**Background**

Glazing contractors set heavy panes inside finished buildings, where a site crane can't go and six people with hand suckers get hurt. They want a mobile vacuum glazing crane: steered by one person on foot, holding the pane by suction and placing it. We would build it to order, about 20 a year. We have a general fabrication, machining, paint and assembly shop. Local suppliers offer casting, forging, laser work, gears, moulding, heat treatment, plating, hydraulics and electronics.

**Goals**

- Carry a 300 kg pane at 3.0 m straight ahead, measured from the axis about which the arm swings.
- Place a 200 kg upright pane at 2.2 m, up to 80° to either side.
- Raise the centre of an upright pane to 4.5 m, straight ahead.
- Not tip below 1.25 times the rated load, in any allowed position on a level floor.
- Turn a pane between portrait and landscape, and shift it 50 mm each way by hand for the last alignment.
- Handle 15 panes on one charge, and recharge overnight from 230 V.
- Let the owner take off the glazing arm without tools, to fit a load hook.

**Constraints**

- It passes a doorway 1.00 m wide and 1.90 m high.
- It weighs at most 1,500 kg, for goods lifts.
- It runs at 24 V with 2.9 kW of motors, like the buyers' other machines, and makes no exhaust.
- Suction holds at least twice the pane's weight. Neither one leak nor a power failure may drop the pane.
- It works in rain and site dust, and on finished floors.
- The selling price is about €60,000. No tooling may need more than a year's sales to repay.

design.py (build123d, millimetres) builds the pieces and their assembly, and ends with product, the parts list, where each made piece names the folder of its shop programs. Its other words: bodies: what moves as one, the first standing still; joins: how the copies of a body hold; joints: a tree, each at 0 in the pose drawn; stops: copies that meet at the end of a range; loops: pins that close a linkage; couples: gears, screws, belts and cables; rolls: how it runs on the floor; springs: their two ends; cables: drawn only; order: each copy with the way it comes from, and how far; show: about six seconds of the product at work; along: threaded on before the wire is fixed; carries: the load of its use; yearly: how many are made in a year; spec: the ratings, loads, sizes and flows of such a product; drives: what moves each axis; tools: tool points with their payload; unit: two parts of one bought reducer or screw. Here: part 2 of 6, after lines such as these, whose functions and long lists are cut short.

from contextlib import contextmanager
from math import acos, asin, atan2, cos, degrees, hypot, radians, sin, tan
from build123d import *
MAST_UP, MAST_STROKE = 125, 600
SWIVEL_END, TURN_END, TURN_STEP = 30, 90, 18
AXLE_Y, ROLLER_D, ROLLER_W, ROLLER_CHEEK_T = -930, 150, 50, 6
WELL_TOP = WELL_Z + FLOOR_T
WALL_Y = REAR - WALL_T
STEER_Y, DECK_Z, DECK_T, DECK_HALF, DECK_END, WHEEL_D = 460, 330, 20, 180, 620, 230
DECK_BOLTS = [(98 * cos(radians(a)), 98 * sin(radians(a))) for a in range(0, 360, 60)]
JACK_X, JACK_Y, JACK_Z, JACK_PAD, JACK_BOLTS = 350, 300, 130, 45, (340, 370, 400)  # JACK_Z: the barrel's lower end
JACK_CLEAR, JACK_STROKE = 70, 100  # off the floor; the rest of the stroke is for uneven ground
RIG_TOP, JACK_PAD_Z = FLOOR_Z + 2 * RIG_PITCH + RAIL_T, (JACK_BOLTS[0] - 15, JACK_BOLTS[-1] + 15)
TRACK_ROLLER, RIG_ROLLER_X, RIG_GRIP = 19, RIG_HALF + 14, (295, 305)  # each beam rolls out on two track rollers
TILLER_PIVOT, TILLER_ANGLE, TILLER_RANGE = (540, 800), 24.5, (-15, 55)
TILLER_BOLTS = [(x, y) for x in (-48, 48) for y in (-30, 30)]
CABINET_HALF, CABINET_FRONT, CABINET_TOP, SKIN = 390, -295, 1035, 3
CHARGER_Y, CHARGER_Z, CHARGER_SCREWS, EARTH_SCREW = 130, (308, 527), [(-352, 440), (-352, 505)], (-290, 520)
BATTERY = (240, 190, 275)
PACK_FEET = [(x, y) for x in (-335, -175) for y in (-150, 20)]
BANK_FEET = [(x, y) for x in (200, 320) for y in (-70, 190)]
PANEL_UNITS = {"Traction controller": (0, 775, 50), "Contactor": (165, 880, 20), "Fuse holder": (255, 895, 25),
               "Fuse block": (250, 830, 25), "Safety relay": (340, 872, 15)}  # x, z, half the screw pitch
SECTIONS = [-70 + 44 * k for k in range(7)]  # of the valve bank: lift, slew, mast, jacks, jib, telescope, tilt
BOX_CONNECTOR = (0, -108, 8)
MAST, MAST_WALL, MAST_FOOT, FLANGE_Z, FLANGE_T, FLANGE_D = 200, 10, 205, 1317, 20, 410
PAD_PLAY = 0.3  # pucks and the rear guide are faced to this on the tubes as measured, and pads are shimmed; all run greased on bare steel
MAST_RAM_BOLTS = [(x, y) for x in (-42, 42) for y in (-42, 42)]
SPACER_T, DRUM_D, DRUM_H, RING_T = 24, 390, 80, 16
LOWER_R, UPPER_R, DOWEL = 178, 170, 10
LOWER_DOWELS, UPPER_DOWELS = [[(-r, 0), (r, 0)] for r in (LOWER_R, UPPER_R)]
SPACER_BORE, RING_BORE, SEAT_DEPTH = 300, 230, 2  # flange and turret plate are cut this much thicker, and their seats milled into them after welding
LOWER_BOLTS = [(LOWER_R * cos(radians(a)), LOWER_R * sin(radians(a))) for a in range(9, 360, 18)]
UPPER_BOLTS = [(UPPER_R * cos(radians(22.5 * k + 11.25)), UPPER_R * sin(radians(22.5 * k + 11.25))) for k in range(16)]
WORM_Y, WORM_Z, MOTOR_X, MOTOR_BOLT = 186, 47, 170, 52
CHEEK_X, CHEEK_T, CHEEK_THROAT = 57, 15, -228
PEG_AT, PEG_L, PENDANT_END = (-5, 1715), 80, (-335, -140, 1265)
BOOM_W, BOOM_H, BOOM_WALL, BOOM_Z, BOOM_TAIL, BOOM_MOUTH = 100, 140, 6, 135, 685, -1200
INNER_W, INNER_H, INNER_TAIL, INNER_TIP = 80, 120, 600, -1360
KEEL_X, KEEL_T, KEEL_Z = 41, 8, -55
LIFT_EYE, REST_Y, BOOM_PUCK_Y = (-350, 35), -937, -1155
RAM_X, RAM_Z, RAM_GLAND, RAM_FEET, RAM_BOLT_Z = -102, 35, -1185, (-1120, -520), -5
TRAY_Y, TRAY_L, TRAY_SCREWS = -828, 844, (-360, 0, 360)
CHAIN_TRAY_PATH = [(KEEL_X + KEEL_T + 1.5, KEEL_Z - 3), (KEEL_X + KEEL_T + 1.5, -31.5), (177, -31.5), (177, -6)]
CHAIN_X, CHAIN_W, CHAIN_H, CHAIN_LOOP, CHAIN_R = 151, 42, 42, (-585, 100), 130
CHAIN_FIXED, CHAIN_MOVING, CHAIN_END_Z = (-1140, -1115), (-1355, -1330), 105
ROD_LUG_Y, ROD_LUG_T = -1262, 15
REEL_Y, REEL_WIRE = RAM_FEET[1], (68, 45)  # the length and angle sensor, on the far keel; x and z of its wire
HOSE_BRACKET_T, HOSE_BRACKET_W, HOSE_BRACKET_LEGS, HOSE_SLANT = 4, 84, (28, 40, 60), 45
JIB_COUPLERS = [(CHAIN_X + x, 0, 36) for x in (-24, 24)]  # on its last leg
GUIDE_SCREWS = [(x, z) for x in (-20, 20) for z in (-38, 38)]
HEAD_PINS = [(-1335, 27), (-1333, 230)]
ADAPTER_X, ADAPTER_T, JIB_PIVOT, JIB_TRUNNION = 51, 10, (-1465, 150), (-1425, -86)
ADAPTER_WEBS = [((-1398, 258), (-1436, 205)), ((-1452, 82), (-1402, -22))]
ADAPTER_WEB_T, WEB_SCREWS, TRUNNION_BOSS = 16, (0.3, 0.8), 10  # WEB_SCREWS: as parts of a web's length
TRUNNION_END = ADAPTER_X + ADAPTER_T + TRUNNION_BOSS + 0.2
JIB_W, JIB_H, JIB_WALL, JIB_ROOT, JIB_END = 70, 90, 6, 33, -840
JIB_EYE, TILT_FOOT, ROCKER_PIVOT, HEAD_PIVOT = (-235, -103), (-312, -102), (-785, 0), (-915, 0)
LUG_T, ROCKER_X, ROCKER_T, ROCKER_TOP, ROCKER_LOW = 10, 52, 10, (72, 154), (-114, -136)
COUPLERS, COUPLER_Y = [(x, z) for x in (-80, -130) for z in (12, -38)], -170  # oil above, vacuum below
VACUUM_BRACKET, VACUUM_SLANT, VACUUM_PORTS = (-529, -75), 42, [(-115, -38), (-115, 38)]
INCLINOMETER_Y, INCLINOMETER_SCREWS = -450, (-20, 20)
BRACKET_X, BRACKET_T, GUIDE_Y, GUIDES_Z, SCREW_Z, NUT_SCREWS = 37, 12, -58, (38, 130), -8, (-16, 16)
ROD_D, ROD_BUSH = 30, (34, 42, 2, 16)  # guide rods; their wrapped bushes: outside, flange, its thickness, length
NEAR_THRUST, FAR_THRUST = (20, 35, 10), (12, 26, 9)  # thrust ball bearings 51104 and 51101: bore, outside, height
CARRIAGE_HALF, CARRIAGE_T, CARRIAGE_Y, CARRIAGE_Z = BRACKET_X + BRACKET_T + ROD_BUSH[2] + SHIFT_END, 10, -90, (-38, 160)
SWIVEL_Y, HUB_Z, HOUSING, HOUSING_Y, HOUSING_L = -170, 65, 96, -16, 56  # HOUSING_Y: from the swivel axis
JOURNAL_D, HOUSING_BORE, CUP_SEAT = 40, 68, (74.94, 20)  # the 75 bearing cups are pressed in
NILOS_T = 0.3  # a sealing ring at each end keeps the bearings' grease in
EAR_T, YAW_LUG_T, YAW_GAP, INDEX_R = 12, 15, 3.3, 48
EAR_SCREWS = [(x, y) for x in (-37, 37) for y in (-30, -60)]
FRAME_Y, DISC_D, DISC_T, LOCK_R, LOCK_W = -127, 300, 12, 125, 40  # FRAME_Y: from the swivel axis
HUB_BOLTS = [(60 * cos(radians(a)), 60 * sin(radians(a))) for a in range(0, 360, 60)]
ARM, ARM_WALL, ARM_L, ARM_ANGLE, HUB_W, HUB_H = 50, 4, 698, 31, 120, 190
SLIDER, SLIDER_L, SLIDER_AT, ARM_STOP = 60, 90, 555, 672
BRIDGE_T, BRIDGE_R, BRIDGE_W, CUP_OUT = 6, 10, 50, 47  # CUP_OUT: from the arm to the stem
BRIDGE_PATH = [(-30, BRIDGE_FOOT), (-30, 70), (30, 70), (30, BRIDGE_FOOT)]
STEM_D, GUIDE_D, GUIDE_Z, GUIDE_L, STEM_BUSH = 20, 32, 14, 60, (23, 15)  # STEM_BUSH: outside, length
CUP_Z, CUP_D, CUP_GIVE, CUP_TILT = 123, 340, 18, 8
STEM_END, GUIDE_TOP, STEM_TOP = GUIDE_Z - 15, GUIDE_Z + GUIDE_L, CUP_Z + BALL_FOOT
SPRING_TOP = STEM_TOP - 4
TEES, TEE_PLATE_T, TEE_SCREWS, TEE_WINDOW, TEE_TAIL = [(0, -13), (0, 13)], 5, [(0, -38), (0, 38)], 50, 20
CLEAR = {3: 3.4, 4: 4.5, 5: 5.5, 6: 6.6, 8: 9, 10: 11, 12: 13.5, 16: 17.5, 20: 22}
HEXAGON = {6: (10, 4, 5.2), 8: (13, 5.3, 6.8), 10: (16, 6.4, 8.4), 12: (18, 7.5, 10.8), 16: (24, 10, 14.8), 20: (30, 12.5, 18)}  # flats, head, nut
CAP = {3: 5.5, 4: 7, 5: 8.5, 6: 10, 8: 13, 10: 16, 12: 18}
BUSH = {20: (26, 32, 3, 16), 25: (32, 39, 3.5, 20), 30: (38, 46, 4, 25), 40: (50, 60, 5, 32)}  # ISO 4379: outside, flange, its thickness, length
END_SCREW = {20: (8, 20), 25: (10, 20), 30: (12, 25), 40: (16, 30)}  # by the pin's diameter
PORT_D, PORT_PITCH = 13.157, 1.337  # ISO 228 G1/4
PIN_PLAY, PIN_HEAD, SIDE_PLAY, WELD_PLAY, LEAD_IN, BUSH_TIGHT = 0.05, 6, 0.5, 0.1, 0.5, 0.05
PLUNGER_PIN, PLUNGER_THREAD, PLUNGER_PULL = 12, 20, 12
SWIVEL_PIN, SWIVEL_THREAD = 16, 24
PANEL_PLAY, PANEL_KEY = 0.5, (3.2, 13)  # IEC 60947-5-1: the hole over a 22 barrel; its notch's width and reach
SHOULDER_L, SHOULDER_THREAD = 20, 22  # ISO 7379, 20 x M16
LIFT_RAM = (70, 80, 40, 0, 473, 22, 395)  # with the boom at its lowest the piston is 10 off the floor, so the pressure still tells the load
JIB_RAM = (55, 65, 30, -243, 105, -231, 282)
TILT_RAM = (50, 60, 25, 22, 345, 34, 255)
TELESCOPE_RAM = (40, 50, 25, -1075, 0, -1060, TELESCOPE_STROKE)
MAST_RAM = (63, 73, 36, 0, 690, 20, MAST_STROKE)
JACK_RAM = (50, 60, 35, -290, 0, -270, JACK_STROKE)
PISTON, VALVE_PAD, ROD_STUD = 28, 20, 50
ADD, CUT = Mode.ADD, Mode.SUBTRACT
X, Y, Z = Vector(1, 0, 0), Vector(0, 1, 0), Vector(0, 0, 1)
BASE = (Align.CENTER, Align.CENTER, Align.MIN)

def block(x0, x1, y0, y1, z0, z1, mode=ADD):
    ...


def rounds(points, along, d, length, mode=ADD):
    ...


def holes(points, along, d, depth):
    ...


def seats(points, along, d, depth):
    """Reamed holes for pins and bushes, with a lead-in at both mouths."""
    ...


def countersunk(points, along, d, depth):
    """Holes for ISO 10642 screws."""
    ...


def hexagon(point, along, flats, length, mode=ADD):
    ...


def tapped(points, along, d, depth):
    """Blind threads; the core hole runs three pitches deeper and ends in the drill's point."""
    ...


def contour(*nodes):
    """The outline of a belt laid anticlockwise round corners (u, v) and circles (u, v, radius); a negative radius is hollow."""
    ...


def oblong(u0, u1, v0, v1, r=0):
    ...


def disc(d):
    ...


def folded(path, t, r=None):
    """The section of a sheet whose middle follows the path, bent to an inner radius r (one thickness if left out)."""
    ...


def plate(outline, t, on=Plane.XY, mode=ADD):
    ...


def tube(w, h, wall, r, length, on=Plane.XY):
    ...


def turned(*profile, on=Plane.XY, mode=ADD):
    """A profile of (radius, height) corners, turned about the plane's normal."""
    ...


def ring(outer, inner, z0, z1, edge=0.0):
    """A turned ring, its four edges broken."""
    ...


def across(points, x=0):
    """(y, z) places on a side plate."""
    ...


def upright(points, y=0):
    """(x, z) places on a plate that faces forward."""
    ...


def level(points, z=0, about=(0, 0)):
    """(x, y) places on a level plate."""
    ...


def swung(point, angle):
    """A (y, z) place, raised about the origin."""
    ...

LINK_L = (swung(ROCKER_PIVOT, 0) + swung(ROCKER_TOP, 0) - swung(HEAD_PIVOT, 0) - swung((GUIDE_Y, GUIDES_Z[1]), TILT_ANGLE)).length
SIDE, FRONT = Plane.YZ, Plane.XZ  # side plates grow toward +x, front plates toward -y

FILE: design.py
def make_boss(outer, bore, length, stock=0):
    """A welded pivot tube. Stock is left in its bore, which is reamed or bored after welding."""
    a, b, e = bore / 2, (outer - WELD_PLAY) / 2, LEAD_IN
    with BuildPart() as boss:
        turned((a + e, 0), (b - e, 0), (b, e), (b, length - e), (b - e, length), (a + e, length), (a - stock / 2, length - e - stock / 2), (a - stock / 2, e + stock / 2))
    return boss.part


def boss_length(d, between):
    return 2 * (between - SIDE_PLAY - BUSH[d][2])


# ================================================================ boom
def make_boom():
    with BuildPart() as boom:
        tube(BOOM_W, BOOM_H, BOOM_WALL, 8, BOOM_TAIL - BOOM_MOUTH, FRONT.offset(-BOOM_TAIL))
        holes([(-BOOM_W / 2, BOOM_PUCK_Y, 0)], X, 30, BOOM_W)
        holes([(0, BOOM_PUCK_Y, -BOOM_H / 2)], Z, 30, BOOM_H)
    return boom.part


def ram_bolts():
    return [(y + step, RAM_BOLT_Z) for y in RAM_FEET for step in (-18, 18)]


def make_keel():
    top = BOOM_Z - BOOM_H / 2
    with BuildPart() as keel:
        plate(contour((0, 0, 50), (130, top), (BOOM_MOUTH, top), (BOOM_MOUTH, KEEL_Z), (-620, KEEL_Z), (-580, -78), (-330, -78)), KEEL_T, SIDE)
        holes([(0, 0, 0)], X, 70, KEEL_T)
        seats(across([LIFT_EYE]), X, 30, KEEL_T)
        holes(across(ram_bolts()), X, 8, KEEL_T)
        holes(across([(TRAY_Y + y, KEEL_Z + 10) for y in TRAY_SCREWS]), X, 6, KEEL_T)
    return keel.part


def make_keel_floor():
    with BuildPart() as floor:
        plate(oblong(-KEEL_X, KEEL_X, BOOM_MOUTH, -620), KEEL_T)
    return floor.part


def make_mouth_plate():
    """Backs the boom's wall under the puck that the inner boom bears on."""
    with BuildPart() as backing:
        plate(oblong(-KEEL_X, KEEL_X, BOOM_MOUTH, BOOM_PUCK_Y + 55), 12)
    return backing.part


def make_rest_post():
    with BuildPart() as post:
        ring(50, 42, 0, 100)
    return post.part


def make_rest_plug():
    with BuildPart() as plug:
        plate(disc(48), 10)
        holes([(0, 0, 0)], Z, 10, 10)
    return plug.part


def make_chain_tray():
    with BuildPart() as tray:
        plate(folded(CHAIN_TRAY_PATH, SKIN), TRAY_L, FRONT.offset(-TRAY_L / 2))
        holes(across([(y, KEEL_Z + 10) for y in TRAY_SCREWS], KEEL_X + KEEL_T), X, CLEAR[6], SKIN)
        holes([(CHAIN_X, s * (y - TRAY_Y), -40) for y in CHAIN_FIXED for s in (-1, 1)], Z, CLEAR[6], 15)  # one tray for both sides
    return tray.part


def make_inner_boom():
    with BuildPart() as inner:
        tube(INNER_W, INNER_H, BOOM_WALL, 8, INNER_TAIL - INNER_TIP, FRONT.offset(-INNER_TAIL))
    return inner.part


def make_inner_end():
    with BuildPart() as end:
        plate(oblong(1 - INNER_W / 2, INNER_W / 2 - 1, 1 - INNER_H / 2, INNER_H / 2 - 1, 7), 12, FRONT)
        holes(upright(GUIDE_SCREWS), -Y, 10, 12)
    return end.part


def make_rear_guide():
    w, h = BOOM_W / 2 - BOOM_WALL - PAD_PLAY, BOOM_H / 2 - BOOM_WALL - PAD_PLAY
    with BuildPart() as guide:
        plate(oblong(-w, w, -h, h, 5), 25)
        holes(level(GUIDE_SCREWS), Z, 14, 25)
    return guide.part


def make_head_plate():
    with BuildPart() as head:
        plate(contour((*HEAD_PINS[0], 30), (-1250, 0), (-1205, 80), (-1205, 185), (*HEAD_PINS[1], 30)), 10, SIDE)
        seats(across(HEAD_PINS), X, 25, 10)
    return head.part


def make_head_tie():
    """Carries the rod lug's moment across to the other head plate."""
    with BuildPart() as tie:
        plate(oblong(-INNER_W / 2, INNER_W / 2, 10, BOOM_Z - INNER_H / 2), ROD_LUG_T, FRONT)
    return tie.part


def make_rod_lug():
    inner, outer = INNER_W / 2 + 10, CHAIN_X + CHAIN_W / 2
    with BuildPart() as lug:
        plate(contour((inner, 5), (-RAM_X, RAM_Z, 30), (outer, 85), (outer, CHAIN_END_Z - 6), (inner, CHAIN_END_Z - 6)), ROD_LUG_T, FRONT)
        holes([(-RAM_X, 0, RAM_Z)], -Y, CLEAR[20], ROD_LUG_T)
        holes(upright([REEL_WIRE]), -Y, 6, ROD_LUG_T)
    return lug.part


def make_chain_shelf():
    with BuildPart() as shelf:
        plate(oblong(-CHAIN_W / 2, CHAIN_W / 2, CHAIN_MOVING[0] - 15, ROD_LUG_Y, 4), 6)
        holes([(0, y, 0) for y in CHAIN_MOVING], Z, CLEAR[6], 6)
    return shelf.part


BRACKET_ROOT = Vector(0, CHAIN_MOVING[0] - 15, CHAIN_END_Z - 3)
BRACKET_KNEE = BRACKET_ROOT - Y * HOSE_BRACKET_LEGS[0]
BRACKET_FOOT = BRACKET_KNEE + swung((-HOSE_BRACKET_LEGS[1], 0), -HOSE_SLANT)
HOSE_BRACKET_PATH = [(p.Y, p.Z) for p in (BRACKET_ROOT, BRACKET_KNEE, BRACKET_FOOT, BRACKET_FOOT + swung((0, HOSE_BRACKET_LEGS[2]), -HOSE_SLANT))]
COUPLER_FACE = Pos(BRACKET_FOOT) * Rot(HOSE_SLANT, 0, 0) * Pos(0, -HOSE_BRACKET_T / 2, 0)


def make_hose_bracket():
    """Carries the couplings of the jib cylinder's hoses, ahead of the far chain; they point down toward the cylinder."""
    with BuildPart() as bracket:
        plate(folded(HOSE_BRACKET_PATH, HOSE_BRACKET_T), HOSE_BRACKET_W, SIDE.offset(CHAIN_X - HOSE_BRACKET_W / 2))
        holes([(COUPLER_FACE * Pos(p)).position for p in JIB_COUPLERS], swung((1, 0), -HOSE_SLANT), 16.5, HOSE_BRACKET_T)
    return bracket.part


# ================================================================ adapter and jib
def make_adapter_plate():
    with BuildPart() as side:
        plate(contour((*JIB_TRUNNION, 38), (*HEAD_PINS[0], 42), (*HEAD_PINS[1], 26), (-1380, 266), (-1402, 264), (*JIB_PIVOT, 40), (-1425, -15)), ADAPTER_T, SIDE)
        seats(across(HEAD_PINS), X, 25, ADAPTER_T)
        seats(across([JIB_PIVOT]), X, 30, ADAPTER_T)
        seats(across([JIB_TRUNNION]), X, 34, ADAPTER_T)
    return side.part


def web_screws():
    return [(y0 + f * (y1 - y0), z0 + f * (z1 - z0)) for (y0, z0), (y1, z1) in ADAPTER_WEBS for f in WEB_SCREWS]


def make_far_adapter_plate():
    """Screwed to the webs, so that it can go on over the jib cylinder's trunnion."""
    with BuildPart() as side:
        add(make_adapter_plate())
        holes(across(web_screws()), X, CLEAR[8], ADAPTER_T)
    return side.part


def make_adapter_web(k):
    (y0, z0), (y1, z1) = ADAPTER_WEBS[k]
    length = hypot(y1 - y0, z1 - z0)
    with BuildPart() as web:
        plate(oblong(-ADAPTER_X, ADAPTER_X, 0, round(length)), ADAPTER_WEB_T, Plane.XY.offset(-ADAPTER_WEB_T / 2))
        tapped([(-ADAPTER_X, f * length, 0) for f in WEB_SCREWS], X, 8, 17)
    return web.part


def make_jib():
    with BuildPart() as jib:
        tube(JIB_W, JIB_H, JIB_WALL, 8, JIB_ROOT - JIB_END, FRONT.offset(-JIB_ROOT))
        holes([(-JIB_W / 2, 0, 0)], X, 55, JIB_W)
        holes(across([ROCKER_PIVOT], -JIB_W / 2), X, 45, JIB_W)
        holes([(JIB_W / 2, INCLINOMETER_Y + y, 0) for y in INCLINOMETER_SCREWS], -X, 5, JIB_WALL)
    return jib.part


def make_jib_cap():
    with BuildPart() as cap:
        plate(oblong(1 - JIB_W / 2, JIB_W / 2 - 1, 1 - JIB_H / 2, JIB_H / 2 - 1, 7), 10, FRONT)
    return cap.part


def make_jib_nose():
    with BuildPart() as nose:
        plate(contour((*HEAD_PIVOT, 37), (JIB_END - 10, -41), (JIB_END - 10, 41)), 12, SIDE)
        holes(across([HEAD_PIVOT]), X, 55, 12)
    return nose.part


def make_jib_lug():
    with BuildPart() as lug:
        plate(contour((*TILT_FOOT, 35), (-165, -130, 7), (-90, -22), (-375, -22)), LUG_T, SIDE)
        seats(across([JIB_EYE, TILT_FOOT]), X, 25, LUG_T)
    return lug.part


def make_coupler_bracket():
    with BuildPart() as bracket:
        plate(contour((-140, -48, 10), (-60, -58), (-52, -16), (-JIB_W / 2, -16), (-JIB_W / 2, 32), (-140, 22, 10)), 8, FRONT)
        holes(upright(COUPLERS), -Y, 16, 8)
    return bracket.part


def make_vacuum_bracket():
    with BuildPart() as bracket:
        plate(contour((-125, -48, 10), (-98, -58), (-JIB_W / 2, 55), (-JIB_W / 2, 105), (-125, 48, 10)), 8, FRONT)
        holes(upright(VACUUM_PORTS), -Y, 16.5, 8)
    return bracket.part


def make_rocker():
    with BuildPart() as rocker:
        plate(contour((*ROCKER_LOW, 27), (0, 0, 48), (*ROCKER_TOP, 23), (0, 0, 48)), ROCKER_T, SIDE)
        seats(across([ROCKER_LOW, (0, 0), ROCKER_TOP]), X, 25, ROCKER_T)
    return rocker.part


def make_link_web():
    with BuildPart() as web:
        plate(oblong(-17, 17, 0, LINK_L), 20, SIDE)
        holes([(0, 0, 0)], X, 56, 20)
        holes([(0, 0, LINK_L)], X, 45, 20)
    return web.part


# ================================================================ head
def make_bracket_plate():
    with BuildPart() as side:
        plate(contour((0, 0, 52), (GUIDE_Y, GUIDES_Z[1], 29), (GUIDE_Y, SCREW_Z - 4, 29)), BRACKET_T, SIDE)
        seats([(0, 0, 0)], X, 30, BRACKET_T)
        seats([(0, GUIDE_Y, GUIDES_Z[0])], X, ROD_BUSH[0], BRACKET_T)
        seats([(0, GUIDE_Y, GUIDES_Z[1])], X, JOURNAL_D, BRACKET_T)
        holes([(0, GUIDE_Y, SCREW_Z)], X, CLEAR[16], BRACKET_T)
        countersunk([(0, GUIDE_Y, SCREW_Z + z) for z in NUT_SCREWS], X, 6, BRACKET_T)
    return side.part


def make_bracket_web():
    with BuildPart() as web:
        plate(oblong(-BRACKET_X, BRACKET_X, -15, 90), 8, FRONT)
    return web.part


def make_journal():
    """The tilt link turns on it, and the upper guide rod slides through it. It is bonded in with retaining compound
    while the carriage's rods hold it in line."""
    with BuildPart() as journal:
        ring(JOURNAL_D - PIN_PLAY, ROD_BUSH[0], 0, 2 * (BRACKET_X + BRACKET_T), LEAD_IN)
    return journal.part


def make_shift_nut():
    with BuildPart() as nut:
        plate(oblong(-25, 25, -15, 15, 4), 25)
        holes([(0, 0, 0)], Z, 16, 25)
        holes([(u, 0, 0) for u in NUT_SCREWS], Z, 6, 25)
    return nut.part


SCREW_FAR, SCREW_NEAR = [s * (CARRIAGE_HALF + CARRIAGE_T + bearing[2]) for s, bearing in ((-1, FAR_THRUST), (1, NEAR_THRUST))]  # the thrust bearings' outer faces


def make_lead_screw():
    """From the far end: locknut thread, journal, M16 thread, journal, collar, seat of the handwheel."""
    a, far, near = CARRIAGE_HALF, SCREW_FAR, SCREW_NEAR
    with BuildPart() as screw:
        turned((0, far - 17), (4, far - 17), (5, far - 16), (5, far - 3), (3.9, far - 3), (3.9, far), (5.975, far), (5.975, -a + 1), (7, -a + 1), (8, -a + 2), (8, a - 1), (9.975, a - 1),
               (9.975, near), (15, near), (15, near + 6), (5.99, near + 6), (5.99, near + 31.5), (5.5, near + 32), (0, near + 32))
        holes([(-7, 0, near + 16)], X, 4, 14)
    return screw.part


def make_carriage_plate():
    with BuildPart() as carriage:
        plate(oblong(-CARRIAGE_HALF - CARRIAGE_T - 5, CARRIAGE_HALF + CARRIAGE_T + 5, CARRIAGE_Z[0], CARRIAGE_Z[1] + 5, 4), 12, FRONT)
    return carriage.part


def make_carriage_side(journal):
    with BuildPart() as side:
        plate(contour((CARRIAGE_Y, CARRIAGE_Z[0] + 4), (GUIDE_Y, SCREW_Z, 26), (GUIDE_Y, GUIDES_Z[1], 26), (CARRIAGE_Y, CARRIAGE_Z[1])), CARRIAGE_T, SIDE)
        seats(across([(GUIDE_Y, z) for z in GUIDES_Z]), X, ROD_D, CARRIAGE_T)
        seats([(0, GUIDE_Y, SCREW_Z)], X, journal, CARRIAGE_T)
    return side.part


SWIVEL_BACK = CARRIAGE_Y - 12 - SWIVEL_Y  # from the swivel axis to the carriage
INDEX_HOLES = [(INDEX_R * sin(radians(a)), INDEX_R * cos(radians(a))) for a in (-SWIVEL_END, 0, SWIVEL_END)]


def make_swivel_lug():
    with BuildPart() as lug:
        plate(contour((0, 0, 26), (45, SWIVEL_BACK), (-45, SWIVEL_BACK)), YAW_LUG_T)
        seats([(0, 0, 0)], Z, BUSH[20][0], YAW_LUG_T)
        holes([(0, INDEX_R, 0)], Z, SWIVEL_THREAD, YAW_LUG_T)
    return lug.part


def make_swivel_ear():
    """Its slanted heels meet the carriage at each end of the swivel."""
    half, a = HOUSING / 2, radians(SWIVEL_END)
    heel, corner = (SWIVEL_BACK * sin(a), SWIVEL_BACK * cos(a)), (SWIVEL_BACK - half * sin(a)) / cos(a)
    with BuildPart() as ear:
        plate(contour((-half, HOUSING_Y - HOUSING_L), (half, HOUSING_Y - HOUSING_L), (half, corner), heel, (0, SWIVEL_BACK - 1.5), (-heel[0], heel[1]), (-half, corner)), EAR_T)
        holes([(0, 0, 0)], Z, 16, EAR_T)
        holes(level(INDEX_HOLES), Z, SWIVEL_PIN + 0.5, EAR_T)
        holes(level(EAR_SCREWS), Z, CLEAR[8], EAR_T)
    return ear.part


def make_bearing_housing():
    """Holds two 32009 tapered roller bearings, back to back."""
    with BuildPart() as housing:
        plate(oblong(-HOUSING / 2, HOUSING / 2, -HOUSING / 2, HOUSING / 2, 4), HOUSING_L)
        holes([(0, 0, 0)], Z, HOUSING_BORE, HOUSING_L)
        holes([(0, 0, 0), (0, 0, HOUSING_L - CUP_SEAT[1])], Z, *CUP_SEAT)
        for s in (-1, 1):
            tapped([(x, s * HOUSING / 2, HOUSING_Y - y) for x, y in EAR_SCREWS], -s * Y, 8, 15)
    return housing.part


LOCK_Y = FRAME_Y + ARM / 2 + DISC_T + YAW_GAP + YAW_LUG_T  # back of the lock plate


def make_lock_web():
    with BuildPart() as web:
        plate(contour((LOCK_Y, -40), (LOCK_Y + 12, -40), (-30, 0), (LOCK_Y, 0)), 10, SIDE)
    return web.part


def make_lock_plate():
    with BuildPart() as lock:
        plate(oblong(-LOCK_W / 2, LOCK_W / 2, -LOCK_R - 22, -80, 3), YAW_LUG_T, FRONT)
        holes([(0, 0, -LOCK_R)], -Y, PLUNGER_THREAD, YAW_LUG_T)
    return lock.part


# ================================================================ vacuum frame
DISC_Z = -ARM / 2 - DISC_T
NOSE_Z = FRAME_Y - HOUSING_Y + HOUSING_L  # the housing's front
PEG_ANGLE = TURN_END + degrees(asin((LOCK_W + CAP[8]) / 2 / LOCK_R))


def on_disc(angles, z=0):
    return [(LOCK_R * sin(radians(a)), -LOCK_R * cos(radians(a)), z) for a in angles]


def make_spindle():
    """Hollow for the vacuum lines. Spigot 80, bearing seats 45, locknut thread M45 x 1.5."""
    rear = NOSE_Z - HOUSING_L
    with BuildPart() as spindle:
        turned((16, rear - 13), (21.5, rear - 13), (22.5, rear - 12), (22.5, NOSE_Z + NILOS_T), (28, NOSE_Z + NILOS_T), (28, DISC_Z - 10), (75, DISC_Z - 10), (75, DISC_Z),
               (39.9, DISC_Z), (39.9, DISC_Z + 5.5), (39.4, DISC_Z + 6), (16, DISC_Z + 6))
        countersunk(level(HUB_BOLTS, DISC_Z - 10), Z, 10, 10)
    return spindle.part


def make_disc():
    with BuildPart() as round_plate:
        plate(disc(DISC_D), DISC_T)
        holes([(0, 0, 0)], Z, 80, DISC_T)
        holes(level(HUB_BOLTS), Z, 10, DISC_T)
        holes(on_disc([0, -TURN_STEP, TURN_STEP, -TURN_END, TURN_END]), Z, PLUNGER_PIN + 0.2, DISC_T)
        holes(on_disc([-PEG_ANGLE, PEG_ANGLE]), Z, 8, DISC_T)
    return round_plate.part


def make_hub():
    with BuildPart() as hub:
        tube(HUB_W, ARM, 5, 7, HUB_H, FRONT.offset(-HUB_H / 2))
        holes([(0, 0, -ARM / 2)], Z, 60, 5)
        holes([(0, 0, ARM / 2)], -Z, TEE_WINDOW, 5)
        holes(level(TEE_SCREWS, ARM / 2), -Z, 6, 5)
    return hub.part


def make_tee_plate():
    """Both hoses are drawn out through the hub and clipped to the tees' tails; then this plate is screwed over the window."""
    with BuildPart() as cover:
        plate(contour((*TEE_SCREWS[0], 10), (0, 0, TEE_WINDOW / 2 + 5), (*TEE_SCREWS[1], 10), (0, 0, TEE_WINDOW / 2 + 5)), TEE_PLATE_T)
        holes(level(TEES), Z, 16, TEE_PLATE_T)
        holes(level(TEE_SCREWS), Z, CLEAR[6], TEE_PLATE_T)
    return cover.part


def make_arm():
    with BuildPart() as arm:
        tube(ARM, ARM, ARM_WALL, 6, ARM_L + ARM, Plane.XY.offset(-ARM))
        split(bisect_by=Plane((0, 0, 0), z_dir=(-sin(radians(ARM_ANGLE)), 0, cos(radians(ARM_ANGLE)))))
        holes([(-ARM / 2, 0, ARM_STOP)], X, CLEAR[6], ARM)
    return arm.part


def make_slider():
    with BuildPart() as slider:
        tube(SLIDER, SLIDER, 4.5, 6, SLIDER_L, SIDE.offset(-SLIDER_L / 2))
        holes([(0, SLIDER / 2, 0)], -Y, 11, 4.5)
    return slider.part


def make_slider_plate():
    with BuildPart() as shelf:
        plate(oblong(-40, 40, -CUP_OUT - BRIDGE_W / 2 - 4, 20, 5), BRIDGE_T)
        holes([(0, -CUP_OUT, 0)], Z, GUIDE_D, BRIDGE_T)
    return shelf.part


def make_bridge():
    with BuildPart() as bridge:
        plate(folded(BRIDGE_PATH, BRIDGE_T, BRIDGE_R), BRIDGE_W, FRONT.offset(-BRIDGE_W / 2))
        holes([(0, 0, GUIDE_Z)], Z, GUIDE_D, GUIDE_L)
    return bridge.part


def make_stem():
    """From below: locknut thread, journal, the shoulder that ends its stroke, the spring's collar, thread for the cup's ball."""
    r, seat, stop, top = (STEM_D - 0.08) / 2, GUIDE_Z, GUIDE_TOP + CUP_GIVE, STEM_TOP
    with BuildPart() as stem:
        turned((0, STEM_END), (4, STEM_END), (5, STEM_END + 1), (5, seat - 3), (3.9, seat - 3), (3.9, seat), (r, seat), (r, stop), (13, stop), (13, SPRING_TOP),
               (GUIDE_D / 2, SPRING_TOP), (GUIDE_D / 2, top), (6.5, top), (6.5, top + 3.5), (8, top + 3.5), (8, top + 19), (7, top + 20), (0, top + 20))
        holes([(-13, 0, stop + 10)], X, 4, 26)  # for a tommy bar
    return stem.part


def make_cup_spring():
    with BuildPart() as spring:
        ring(GUIDE_D, GUIDE_D - 5, 0, SPRING_TOP - GUIDE_TOP)
    return spring.part


COVER_T, COVER_DEPTH, COVER_DRAFT, COVER_GRIP, LIP_Z = 1.5, 52, 3, 0.3, 47  # COVER_GRIP: how far it presses the rubber in
CORD_ANGLE, CORD_Z = 20, -43  # the holes of its pull cord, below the seal


def cover_room(out=0.0, below=0.0):
    """The half section of the room inside a cup's cover, grown by out."""
    rim = CUP_D / 2 - COVER_GRIP
    foot = rim + (COVER_DEPTH - 10 + below) * tan(radians(COVER_DRAFT)) + out
    return contour((0, -COVER_DEPTH - below), (foot, -COVER_DEPTH - below), (rim - 4 - 6 * tan(radians(COVER_DRAFT)), -4, 4 + out), (0, out))


def make_cup_cover():
    with BuildPart() as cover:
        revolve(FRONT * cover_room(COVER_T), Axis.Z)
        revolve(FRONT * cover_room(), Axis.Z, mode=CUT)
        for a in (-CORD_ANGLE, CORD_ANGLE):
            way = X.rotate(Axis.Z, a)
            holes([way * (CUP_D / 2 + 10) + Z * CORD_Z], -way, 6, 15)
    return cover.part


# ================================================================ standard parts
def shank(d, length):
    turned((0, 0), (0, -length), (d / 2 - 0.1 * min(d, 6), -length), (d / 2, 0.1 * min(d, 6) - length), (d / 2, 0))


def make_bolt(d, length):
    flats, head, _ = HEXAGON[d]
    with BuildPart() as bolt:
        shank(d, length)
        hexagon((0, 0, 0), Z, flats, head)
    return bolt.part


def make_cap_screw(d, length):
    r = CAP[d] / 2
    with BuildPart() as screw:
        shank(d, length)
        turned((0, 0), (r, 0), (r, 0.9 * d), (r - 0.1 * d, d), (0, d))
        hexagon((0, 0, d), -Z, 0.8 * d, 0.55 * d, CUT)
    return screw.part


def make_button_screw(d, length):
    with BuildPart() as screw:
        shank(d, length)
        turned((0, 0), (0.875 * d, 0), (0.875 * d, 0.1 * d), (0.7 * d, 0.35 * d), (0.38 * d, 0.55 * d), (0, 0.55 * d))
        hexagon((0, 0, 0.55 * d), -Z, 0.6 * d, 0.35 * d, CUT)
    return screw.part


def make_flat_screw(d, length):
    with BuildPart() as screw:
        shank(d, length)
        turned((0, 0), (1.12 * d, 0), (d / 2, -0.62 * d), (0, -0.62 * d))
        hexagon((0, 0, 0), -Z, 0.6 * d, 0.4 * d, CUT)
    return screw.part


def make_dowel(length):
    with BuildPart() as dowel:
        r = DOWEL / 2
        turned((0, 0), (r - 0.5, 0), (r, 1.5), (r, length - 1.5), (r - 0.5, length), (0, length))
    return dowel.part


def make_tie_rod():
    with BuildPart() as rod:
        shank(10, 420)
    return rod.part


def make_locknut(d):
    flats, _, height = HEXAGON[d]
    with BuildPart() as nut:
        hexagon((0, 0, 0), Z, flats, height)
        turned((0, height), (0.47 * flats, height), (0.4 * flats, height + 0.3 * d), (0, height + 0.3 * d))
        holes([(0, 0, 0)], Z, d, 2 * d)
    return nut.part


def make_nut(d, flats, height):
    with BuildPart() as nut:
        hexagon((0, 0, 0), Z, flats, height)
        holes([(0, 0, 0)], Z, d, height)
    return nut.part


def make_ring(outer, inner, length):
    """Washers, spacers, plain bushes and the rings of ball bearings."""
    with BuildPart() as plain:
        ring(outer, inner, 0, length)
    return plain.part


def make_bush(d, outer, flange, t, length):
    with BuildPart() as bush:
        ring(outer + BUSH_TIGHT, d, t - length, 0)
        ring(flange, d, 0, t)
    return bush.part


def make_cable_bushing(hole, length):
    with BuildPart() as bushing:
        r = hole / 2
        turned((r - 1.5, -length), (r - 0.5, -length), (r + 0.04, 1 - length), (r + 0.04, 0), (r + 3, 0), (r + 3, 2), (r - 0.5, 2), (r - 1.5, 1))
    return bushing.part


def make_spring_pin():
    with BuildPart() as pin:
        ring(4, 2.4, 0, 26)
    return pin.part


def make_lynch_pin():
    with BuildPart() as pin:
        rounds([(-26, 0, 0)], X, 6, 48)
        block(-28, -18, -5, 5, -3, 9)
        with Locations((-47, 0, 5)):
            Torus(22, 1.8)
    return pin.part


def make_shoulder_screw():
    with BuildPart() as screw:
        seat = -SHOULDER_L
        turned((0, seat - SHOULDER_THREAD), (8, seat - SHOULDER_THREAD), (8, seat), (9.98, seat), (9.98, 0), (15, 0), (15, 13), (14, 14), (0, 14))
        hexagon((0, 0, 14), -Z, 10, 8, CUT)
    return screw.part


def make_bearing_cone():
    with BuildPart() as cone:
        turned((22.5, 0), (31, 0), (33, 4), (30.4, 20), (22.5, 20))
    return cone.part


def make_bearing_cup():
    with BuildPart() as cup:
        turned((33.05, 4), (37.5, 4), (37.5, 20), (30.45, 20))
    return cup.part


def make_nilos_ring():
    """Clamped against the cone; its lip runs on the cup's face."""
    with BuildPart() as seal:
        turned((22.5, -NILOS_T), (32.1, -NILOS_T), (36.2, 3.8), (36, 4), (32, 0), (22.5, 0))
    return seal.part


def make_thrust_race(bearing, turning):
    """One washer of a thrust ball bearing, with its half of the balls' room."""
    bore, outer, height = bearing
    with BuildPart() as race:
        ring(outer, *((bore, height / 2, height) if turning else (bore + 1, 0, height / 2 - 0.05)))
    return race.part


def make_track_stud():
    with BuildPart() as stud:
        shank(8, 20)
        turned((0, 0), (7.5, 0), (7.5, 0.6), (5, 0.6), (5, 11.7), (7.5, 11.7), (7.5, 12.3), (0, 12.3))
        hexagon((0, 0, 12.3), -Z, 4, 4, CUT)
    return stud.part


def make_track_roller():
    with BuildPart() as roller:
        ring(TRACK_ROLLER, 10.1, 0.65, 11.65, 0.3)
    return roller.part


def make_slotted_nut():
    with BuildPart() as nut:
        ring(65, 45, 0, 10, 1)
        with PolarLocations(32.5, 4):
            Box(5, 6, 10, align=BASE, mode=CUT)
    return nut.part

def make_gland():
    with BuildPart() as gland:
        turned((0, -8), (8, -8), (8, 0), (7.6, 0), (7.6, 5.5), (10.6, 5.5), (10.6, 19), (7.6, 25), (0, 25))
        hexagon((0, 0, 0), Z, 19, 3.5)
        holes([(0, 0, -8)], Z, 11, 33)
    return gland.part


def make_plug(w, h, wall, r):
    with BuildPart() as plug:
        plate(oblong(-w / 2, w / 2, -h / 2, h / 2, r), 3)
        tube(w - 2 * wall, h - 2 * wall, 1.5, r - wall, 14, Plane.XY.offset(-14))
    return plug.part


# ================================================================ running gear
def make_roller():
    r, half, seat = ROLLER_D / 2, ROLLER_W / 2, 46.98 / 2
    with BuildPart() as roller:
        turned((seat, -half), (32, -half), (34, -8), (56, -8), (58, -half), (r - 3, -half), (r, 3 - half), (r, half - 3), (r - 3, half), (58, half), (56, 8), (34, 8),
               (32, half), (seat, half), (seat, half - 14), (20.5, half - 14), (20.5, 14 - half), (seat, 14 - half))
    return roller.part


def make_steering_ring():
    with BuildPart() as outer:
        turned((80.2, 0), (115, 0), (115, -26), (80.2, -26), (80.2, -18), (85.2, -18), (85.2, -8), (80.2, -8))
        holes(level(DECK_BOLTS), -Z, 10, 22)
        for s in (-1, 1):
            block(s * 95, s * 110, 10, 28, -46, -26)  # steering stops
    return outer.part


def make_drive_gearbox():
    axle = WHEEL_D / 2 - DECK_Z
    with BuildPart() as gearbox:
        turned((0, 25), (70, 25), (70, 0), (80, 0), (80, -8.2), (85, -8.2), (85, -17.8), (80, -17.8), (80, -85), (0, -85))
        block(-10, 10, -110, -70, -46, -28)
        plate(contour((0, axle, 75), (55, -60), (-55, -60)), 55, SIDE.offset(42))
        rounds([(42, 0, axle)], -X, 44.9, 72)
    return gearbox.part


def make_drive_motor():
    with BuildPart() as motor:
        turned((0, 25), (74, 25), (74, 45), (70, 45), (70, 245), (74, 245), (74, 270), (62, 270), (62, 315), (72, 315), (72, 340), (0, 340))  # spring brake on top
        holes(level(TILLER_BOLTS, 340), -Z, 10, 20)
    return motor.part


def make_drive_wheel():
    r = WHEEL_D / 2
    with BuildPart() as wheel:
        turned((0, -36), (r - 5, -36), (r, -31), (r, 31), (r - 5, 36), (22.5, 36), (22.5, -30.2), (0, -30.2))
    return wheel.part


def make_tiller_foot():
    seat, stop = DECK_Z + 340, degrees(asin(26 / 55))
    with BuildPart() as foot:
        block(-62, 62, STEER_Y - 45, STEER_Y + 45, seat, seat + 12)
        block(-32, 32, STEER_Y - 30, STEER_Y + 40, seat + 12, seat + 60)
        for x in (-32, 20.2):
            plate(contour((*TILLER_PIVOT, 66), (STEER_Y - 30, seat + 60), (STEER_Y + 40, seat + 50)), 11.8, SIDE.offset(x))
        rounds(across([TILLER_PIVOT], -25), X, 19.9, 50)
        for a in (TILLER_RANGE[0] - stop, TILLER_RANGE[1] + stop):
            rounds([Vector(-25, *TILLER_PIVOT) + swung((55, 0), -TILLER_ANGLE - a)], X, 12, 50)
        holes(level(TILLER_BOLTS, seat, (0, STEER_Y)), Z, CLEAR[10], 12)
    return foot.part


TILLER_NECK = (660, 28)  # along and above the tiller's stem


def make_tiller_arm():
    with BuildPart() as arm:
        plate(contour((0, 0, 20), (470, -20), (TILLER_NECK[0], TILLER_NECK[1] - 25), (TILLER_NECK[0], TILLER_NECK[1] + 25), (460, 20)), 40, SIDE.offset(-20))
        holes([(-20, 0, 0)], X, 20, 40)
    return arm.part


def make_tiller_head():
    with BuildPart() as head:
        plate(contour((0, 20, 20), (140, 70, 35), (140, 190, 35), (-140, 190, 35), (-140, 70, 35)), 28, Plane.XY.offset(-14))
        for s in (-1, 1):
            plate(oblong(min(s * 58, s * 148), max(s * 58, s * 148), 68, 196, 20), 28, Plane.XY.offset(-14), CUT)
        plate(contour((0, -25), (205, -30, 12), (205, 40, 12), (0, 28)), 96, SIDE.offset(-48))
    return head.part


def make_throttle():
    with BuildPart() as throttle:
        plate(contour((0, 0, 26), (-38, 14, 9)), 36, SIDE)
    return throttle.part


def make_belly_button():
    with BuildPart() as button:
        plate(oblong(-40, 40, 0, 45, 10), 16)
    return button.part


# ================================================================ hydraulics
def barrel(ram):
    bore, outer, rod, z0, z1, floor, stroke = ram
    gland, r = floor + stroke + PISTON, outer / 2
    turned((0, z0), (r - 3, z0), (r, z0 + 3), (r, z1 - 24), (r - 1, z1 - 23), (r, z1 - 22), (r, z1 - 2), (r - 2, z1), (rod / 2 + 0.05, z1), (rod / 2 + 0.05, gland),
           (bore / 2, gland), (bore / 2, floor), (0, floor))


def bore_out(ram):
    holes([(0, 0, ram[5])], Z, ram[0], ram[6] + PISTON)


def valve_seat(ram, z):
    return [(0, -ram[1] / 2 - VALVE_PAD, z + step) for step in (-22, 22)]


def valve_pad(ram, z):
    block(-15, 15, -ram[1] / 2 - VALVE_PAD, -ram[0] / 2 - 1, z - 35, z + 35)
    holes(valve_seat(ram, z), Y, 6, 11)


def trunnion_collar(ram, half, end):
    """The trunnions are of one piece with the collar, which is welded to the barrel."""
    plate(oblong(-half, half, -ram[1] / 2, ram[1] / 2, 8), 46, Plane.XY.offset(-23))
    r = (30 - PIN_PLAY) / 2
    for s in (-1, 1):
        turned((0, half), (r, half), (r, end - 1), (r - 1, end), (0, end), on=Plane((0, 0, 0), z_dir=s * X))
        holes([(s * end, 0, 0)], -s * X, END_SCREW[30][0], END_SCREW[30][1])
    bore_out(ram)


def piston_rod(ram, length):
    r = ram[0] / 2 - 0.05
    turned((0, 0), (r, 0), (r, 9), (r - 3, 9), (r - 3, 17), (r, 17), (r, PISTON), (ram[2] / 2, PISTON), (ram[2] / 2, length), (0, length))


def eye(z, outer, pin, half):
    rounds([(-half, 0, z)], X, outer, 2 * half)
    holes([(-half, 0, z)], X, pin, 2 * half)


VALVE_AT = {"lift": 150, "jib": -110, "tilt": 160, "telescope": -900}


def make_lift_barrel():
    with BuildPart() as case:
        barrel(LIFT_RAM)
        eye(0, 56, 30, CHEEK_X - SIDE_PLAY)
        bore_out(LIFT_RAM)
        valve_pad(LIFT_RAM, VALVE_AT["lift"])
    return case.part


def make_jib_barrel():
    with BuildPart() as case:
        barrel(JIB_RAM)
        trunnion_collar(JIB_RAM, ADAPTER_X - SIDE_PLAY, TRUNNION_END)
        valve_pad(JIB_RAM, VALVE_AT["jib"])
    return case.part


def make_tilt_barrel():
    with BuildPart() as case:
        barrel(TILT_RAM)
        block(-20, 20, -18, 18, 0, 25)
        eye(0, 46, 25, JIB_W / 2 - SIDE_PLAY)
        valve_pad(TILT_RAM, VALVE_AT["tilt"])
    return case.part


def make_eye_rod(ram, shut, outer, pin, half):
    with BuildPart() as rod:
        piston_rod(ram, shut - ram[5])
        eye(shut - ram[5], outer, pin, half - SIDE_PLAY)
    return rod.part


def make_telescope_barrel():
    seat = -KEEL_X - KEEL_T - RAM_X
    with BuildPart() as case:
        barrel(TELESCOPE_RAM)
        for y in RAM_FEET:
            block(21, seat, -18, 18, RAM_GLAND - y - 20, RAM_GLAND - y + 20)
            block(seat - 10, seat, -52, 18, RAM_GLAND - y - 30, RAM_GLAND - y + 30)
        holes([(seat, z - RAM_Z, RAM_GLAND - y) for y, z in ram_bolts()], -X, CLEAR[8], 10)
        valve_pad(TELESCOPE_RAM, VALVE_AT["telescope"])
    return case.part


TELESCOPE_ROD = RAM_GLAND - ROD_LUG_Y - TELESCOPE_RAM[5]
MAST_ROD = FLANGE_Z - MAST_UP - WELL_TOP - MAST_RAM[5]


def make_stud_rod(ram, length):
    with BuildPart() as rod:
        piston_rod(ram, length)
        rounds([(0, 0, length)], Z, 20, ROD_STUD)
    return rod.part


def make_mast_barrel():
    with BuildPart() as case:
        barrel(MAST_RAM)
        plate(oblong(-56, 56, -56, 56, 10), 18)  # holds the ports and the holding valve
        holes(level(MAST_RAM_BOLTS), Z, 10, 18)
    return case.part


JACK_THREADS = [(-JACK_PAD, 0, JACK_Z - z) for z in JACK_BOLTS]


def make_jack_barrel():
    with BuildPart() as case:
        barrel(JACK_RAM)
        block(-JACK_PAD, -26, -14, 14, *[JACK_Z - z for z in JACK_PAD_Z])
        holes(JACK_THREADS, X, 12, 16)
        holes([(0, 0, JACK_RAM[3])], Z, PORT_D, 14)  # gauge port
    return case.part


def make_jack_rod():
    length = JACK_Z - JACK_CLEAR - JACK_RAM[5]
    with BuildPart() as rod:
        piston_rod(JACK_RAM, length - 12)
        turned((0, length - 14), (30, length - 14), (50, length - 8), (50, length), (0, length))
    return rod.part


def make_holding_valve():
    with BuildPart() as valve:
        block(-24, 24, -36, 0, -50, 50)
        for s in (-1, 1):
            hexagon((s * 10, -18, s * 50), s * Z, 22, 26)
            rounds([(s * 10, -18, s * 76)], s * Z, 12, 16)
            hexagon((0, -36, s * 39), -Y, 17, 12)
        holes([(0, 0, -22), (0, 0, 22)], -Y, CLEAR[6], 36)
        holes([(0, -36, 0)], Y, PORT_D, 14)  # gauge port
    return valve.part


def make_pressure_sensor():
    with BuildPart() as sensor:
        turned((0, -12), (PORT_D / 2, -12), (PORT_D / 2, 0), (9, 0), (9, 24), (6, 26), (6, 34), (0, 34))
        hexagon((0, 0, 0), Z, 19, 7)
    return sensor.part


def make_port_plug():
    with BuildPart() as plug:
        turned((0, -12), (PORT_D / 2, -12), (PORT_D / 2, 0), (9, 0), (9, 3), (0, 3))
        hexagon((0, 0, 3), -Z, 6, 7, CUT)
    return plug.part


def make_slew_housing():
    with BuildPart() as housing:
        ring(DRUM_D, 220, 0, DRUM_H)
        rounds([(-45, WORM_Y, WORM_Z)], X, 64, MOTOR_X + 45)
        rounds([(-45, WORM_Y, WORM_Z)], -X, 44, 45)  # cam limit switch
        block(MOTOR_X - 20, MOTOR_X, WORM_Y - 64, WORM_Y + 64, WORM_Z - 32, WORM_Z + 32)
        turned((0, 10), (160, 10), (160, 66), (164, 66), (164, 74), (160, 74), (160, DRUM_H), (0, DRUM_H), mode=CUT)
        holes([(-35, WORM_Y, WORM_Z)], X, 50.2, MOTOR_X + 35)
        holes(level(LOWER_BOLTS), Z, 12, 19)
        holes(level(LOWER_DOWELS), Z, DOWEL + 0.05, 18)
        holes([(MOTOR_X, WORM_Y + s * MOTOR_BOLT, WORM_Z) for s in (-1, 1)], -X, 10, 20)
    return housing.part


def make_slew_ring():
    top = DRUM_H + RING_T
    with BuildPart() as wheel:
        turned((RING_BORE / 2, 10.1), (159.9, 10.1), (159.9, 66.1), (163.9, 66.1), (163.9, 73.9), (159.9, 73.9), (159.9, DRUM_H + 0.5), (186, DRUM_H + 0.5), (186, top), (RING_BORE / 2, top))
        holes(level(UPPER_BOLTS, top), -Z, 12, RING_T - 0.5)
        holes(level(UPPER_DOWELS, top), -Z, DOWEL - 0.02, 12)
    return wheel.part


def make_slew_worm():
    with BuildPart() as worm:
        rounds([(0, 0, 0.2)], Z, 50, MOTOR_X + 34.6)
        holes([(0, 0, MOTOR_X + 35)], -Z, 25, 40)
        block(-4, 4, 0, 15.8, MOTOR_X - 7, MOTOR_X + 35, CUT)
    return worm.part


def make_slew_motor():
    with BuildPart() as motor:
        plate(contour((0, -MOTOR_BOLT, 12), (0, 0, 41), (0, MOTOR_BOLT, 12), (0, 0, 41)), 14)
        turned((0, 14), (38, 14), (38, 80), (42, 80), (42, 125), (0, 125))
        block(20, 46, -24, 24, 45, 78)
        holes([(0, 0, 0)], Z, 25.1, 60)
        holes([(0, s * MOTOR_BOLT, 0) for s in (-1, 1)], Z, CLEAR[10], 14)
    return motor.part


def make_slew_motor_shaft():
    with BuildPart() as shaft:
        rounds([(0, 0, -40)], Z, 25, 99.9)
        block(-4, 4, 0, 15.5, -38, -6)
    return shaft.part


def make_power_pack():
    with BuildPart() as pack:
        block(-355, -155, -170, 40, 0, 12)
        block(-345, -165, -30, 40, 12, 190)
        rounds([(-255, 40, 110)], Y, 128, 195)
        rounds([(-255, 90, 170)], Z, 50, 55)  # start solenoid
        holes(level(PACK_FEET), Z, 8, 12)
    return pack.part


def make_oil_tank():
    with BuildPart() as tank:
        plate(oblong(-374, -143, 12, 282, 25), 250, FRONT.offset(30))
        rounds([(-255, -230, 280)], Z, 55, 30)
    return tank.part


def make_rubber_mount():
    with BuildPart() as mount:
        rounds([(0, 0, 0)], Z, 40, 20)
        rounds([(0, 0, 20)], Z, 8, 11)
        holes([(0, 0, 0)], Z, 8, 10)
    return mount.part


def make_valve_bank():
    with BuildPart() as bank:
        block(185, 335, -105, 225, 0, 25)
        for y in SECTIONS:
            block(220, 300, y - 21, y + 21, 25, 105)
            rounds([(160, y, 70)], X, 38, 200)
            for x in (243, 277):
                hexagon((x, y, 105), Z, 19, 18)
        holes(level(BANK_FEET), Z, 8, 15)
    return bank.part


def make_bulkhead_fitting():
    with BuildPart() as fitting:
        rounds([(0, 0, -22)], Z, 16, 22)
        hexagon((0, 0, 0), Z, 22, 8)
        rounds([(0, 0, 8)], Z, 15, 32)
        hexagon((0, 0, 24), Z, 19, 14)
        holes([(0, 0, -22)], Z, 8, 62)
    return fitting.part


def make_oil_coupling():
    with BuildPart() as coupling:
        turned((0, -26), (8, -26), (8, 0), (11, 0), (11, 40), (14, 42), (14, 78), (11, 80), (11, 112), (9, 114), (9, 135), (0, 135))
        for z in (0, 96):
            hexagon((0, 0, z), Z, 24, 14)
        holes([(0, 0, -26)], Z, 7, 161)
    return coupling.part


def make_vacuum_coupling():
    """Of another size and profile than the oil couplings, so that neither fits the other. It has no valve: left open, it leaks and sets off the alarm."""
    with BuildPart() as coupling:
        turned((0, -26), (8, -26), (8, 0), (10, 0), (10, 30), (12, 32), (12, 70), (7, 72), (7, 96), (9, 96), (9, 135), (0, 135))
        for z in (0, 96):
            hexagon((0, 0, z), Z, 21, 12)
        holes([(0, 0, -26)], Z, 8, 161)
    return coupling.part


# ================================================================ electrics
def make_battery():
    w, d, h = BATTERY
    with BuildPart() as battery:
        plate(oblong(-w / 2, w / 2, -d / 2, d / 2, 8), h)
        rounds(level([(-90, 40), (90, 40)], h), Z, 18, 20)
        rounds(level([(-45, 10), (0, 10), (45, 10)], h), Z, 28, 8)
    return battery.part


def make_charger():
    with BuildPart() as charger:
        plate(oblong(-405, -312, CHARGER_Y, WALL_Y, 6), CHARGER_Z[1] - CHARGER_Z[0], Plane.XY.offset(CHARGER_Z[0]))
        plate(contour((160, 330), (225, 330), (192, 375, 28)), 12, SIDE.offset(-405), CUT)  # recess of the mains inlet
        rounds([(-405, 205, 422)], -X, 18, 4)  # fuse cap
        rounds(upright([(-398, 475), (-398, 515)], CHARGER_Y + 1), -Y, 8, 4)  # its case's screws
        holes(upright(CHARGER_SCREWS, WALL_Y), -Y, 6, 14)
    return charger.part


def fixing_holes(half):
    holes([(-half, 0, 0), (half, 0, 0)], Z, 5, 10)


def make_traction_controller():
    with BuildPart() as unit:
        plate(oblong(-70, 70, -90, 90, 6), 12)
        plate(oblong(-62, 62, -82, 82, 10), 36, Plane.XY.offset(12))
        rounds(level([(x, 65) for x in (-42, -14, 14, 42)], 48), Z, 14, 12)
        block(-25, 25, -75, -55, 48, 60)
        fixing_holes(PANEL_UNITS["Traction controller"][2])
    return unit.part


def make_contactor():
    with BuildPart() as unit:
        block(-28, 28, -35, 35, 0, 55)
        rounds(level([(-14, 15), (14, 15)], 55), Z, 8, 18)
        fixing_holes(PANEL_UNITS["Contactor"][2])
    return unit.part


def make_fuse_holder():
    with BuildPart() as unit:
        plate(oblong(-45, 45, -18, 18, 5), 22)
        block(-36, 36, -9, 9, 22, 30)
        rounds(level([(-30, 0), (30, 0)], 30), Z, 8, 12)
        fixing_holes(PANEL_UNITS["Fuse holder"][2])
    return unit.part


def make_fuse_block():
    with BuildPart() as unit:
        plate(oblong(-36, 36, -22, 22, 4), 22)
        for x in (-20, 0, 20):
            block(x - 3, x + 3, -6, 14, 22, 34)
        fixing_holes(PANEL_UNITS["Fuse block"][2])
    return unit.part


def make_proximity_switch(reach):
    with BuildPart() as unit:
        rounds([(0, 0, -reach)], Z, 12, reach + 15)
        hexagon((0, 0, 0), Z, 17, 4)
    return unit.part


def make_safety_relay():
    with BuildPart() as unit:
        block(-34, 34, -60, 60, 0, 85)
        for x in (-23, 0, 23):
            block(x - 11, x + 11, -38, 38, 85, 112)
        fixing_holes(PANEL_UNITS["Safety relay"][2])
    return unit.part


def make_boom_sensor():
    """A draw-wire reel with an inclinometer inside; it stands on the keel's face."""
    x, z = REEL_WIRE[0] - KEEL_X - KEEL_T, REEL_WIRE[1]
    with BuildPart() as unit:
        plate(oblong(-32, 32, RAM_BOLT_Z - 13, 20, 5), 8, SIDE)
        plate(oblong(-40, 40, 6, 62, 10), 56, SIDE)
        rounds([(x, -40, z)], -Y, 12, 14)  # the wire's outlet
        rounds([(x + 8, 40, z), (x + 22, 40, z - 22)], Y, 12, 14)  # M12 sockets
        holes([(0, y - REEL_Y, z) for y, z in ram_bolts()[2:]], X, CLEAR[8], 8)
    return unit.part


def make_inclinometer():
    with BuildPart() as unit:
        plate(oblong(-27, 27, -20, 20, 6), 6, SIDE)
        plate(oblong(-14, 14, -20, 20, 3), 24, SIDE)
        rounds([(17, 14, 12)], Y, 12, 14)  # M12 socket
        holes([(0, y, 0) for y in INCLINOMETER_SCREWS], X, CLEAR[5], 6)
    return unit.part


def make_box_connector():
    with BuildPart() as unit:
        block(-16, 16, -24, 24, 0, 26)
        turned((0, 26), (11, 26), (11, 44), (9, 46), (9, 66), (0, 66))
        fixing_holes(BOX_CONNECTOR[2])
    return unit.part


def make_panel_unit(hole, rim, height, wall, behind):
    """A round switch, lamp or meter for a panel's hole, threaded for its ring nut."""
    with BuildPart() as unit:
        turned((0, -wall - behind), (hole / 2 - 1, -wall - behind), (hole / 2 - 1, -wall - 12), (hole / 2, -wall - 11), (hole / 2, -wall), (hole / 2 - 0.2, -wall),
               (hole / 2 - 0.2, 0), (rim / 2, 0), (rim / 2, 0.55 * height), (0.42 * rim, 0.85 * height), (0.28 * rim, height), (0, height))
        if hole == 22:
            block(0, PANEL_KEY[1] - 0.4, 0.2 - PANEL_KEY[0] / 2, PANEL_KEY[0] / 2 - 0.2, 0.2 - wall, 0)
    return unit.part


def make_horn():
    with BuildPart() as horn:
        rounds([(0, 0, -14)], Z, 16, 14)
        rounds([(0, 0, 0)], Z, 26, 45)
        turned((0, -28), (35, -28), (50, -10), (50, 22), (46, 26), (0, 28), on=Plane((0, 0, 85), z_dir=(-2, -1, 0)))
    return horn.part


PENDANT_EYE = Vector(-CHEEK_X - CHEEK_T - PEG_L + 16, PEG_AT[0], PEG_AT[1] - 4)
PENDANT_WAY = Vector(PENDANT_END) - PENDANT_EYE
PENDANT_SIDE = PENDANT_WAY.cross(Vector(-1, 0.05, 0))
PENDANT_FACE = Plane((0, 0, 0), x_dir=PENDANT_SIDE, z_dir=PENDANT_SIDE.cross(PENDANT_WAY))
PENDANT_L = round(PENDANT_WAY.length)
PENDANT_KEYS = [(x, 150 + 48 * k) for x in (-18, 18) for k in range(6)]


def make_pendant():
    with BuildPart() as pendant:
        plate(contour((-18, 70, 8), (18, 70, 8), (32, 110, 8), (32, PENDANT_L - 10, 8), (-32, PENDANT_L - 10, 8), (-32, 110, 8)), 56, PENDANT_FACE.offset(-28))
        rounds([PENDANT_WAY.normalized() * 16], PENDANT_WAY, 16, 50)
        rounds([(-3, 0, 0)], X, 40, 6)
        holes([(-15, 0, 0)], X, 20, 30)
    return pendant.part


def make_push_button(d, height):
    with BuildPart() as button:
        turned((0, 0), (0.4 * d, 0), (0.4 * d, 0.4 * height), (d / 2, 0.4 * height), (d / 2, 0.8 * height), (0.35 * d, height), (0, height))
    return button.part


def make_remote():
    with BuildPart() as remote:
        plate(contour((-30, -70, 8), (-12, -110, 8), (12, -110, 8), (30, -70, 8), (30, 105, 8), (-30, 105, 8)), 58)
        block(-40, 40, -90, 115, 27, 30, CUT)
        block(-36, 36, -70, 108, 27, 30)
        rounds(level([(0, 0), (0, 55)], 58), Z, 26, 4)
        rounds([(0, -118, 29)], -Y, 20, 35)
    return remote.part
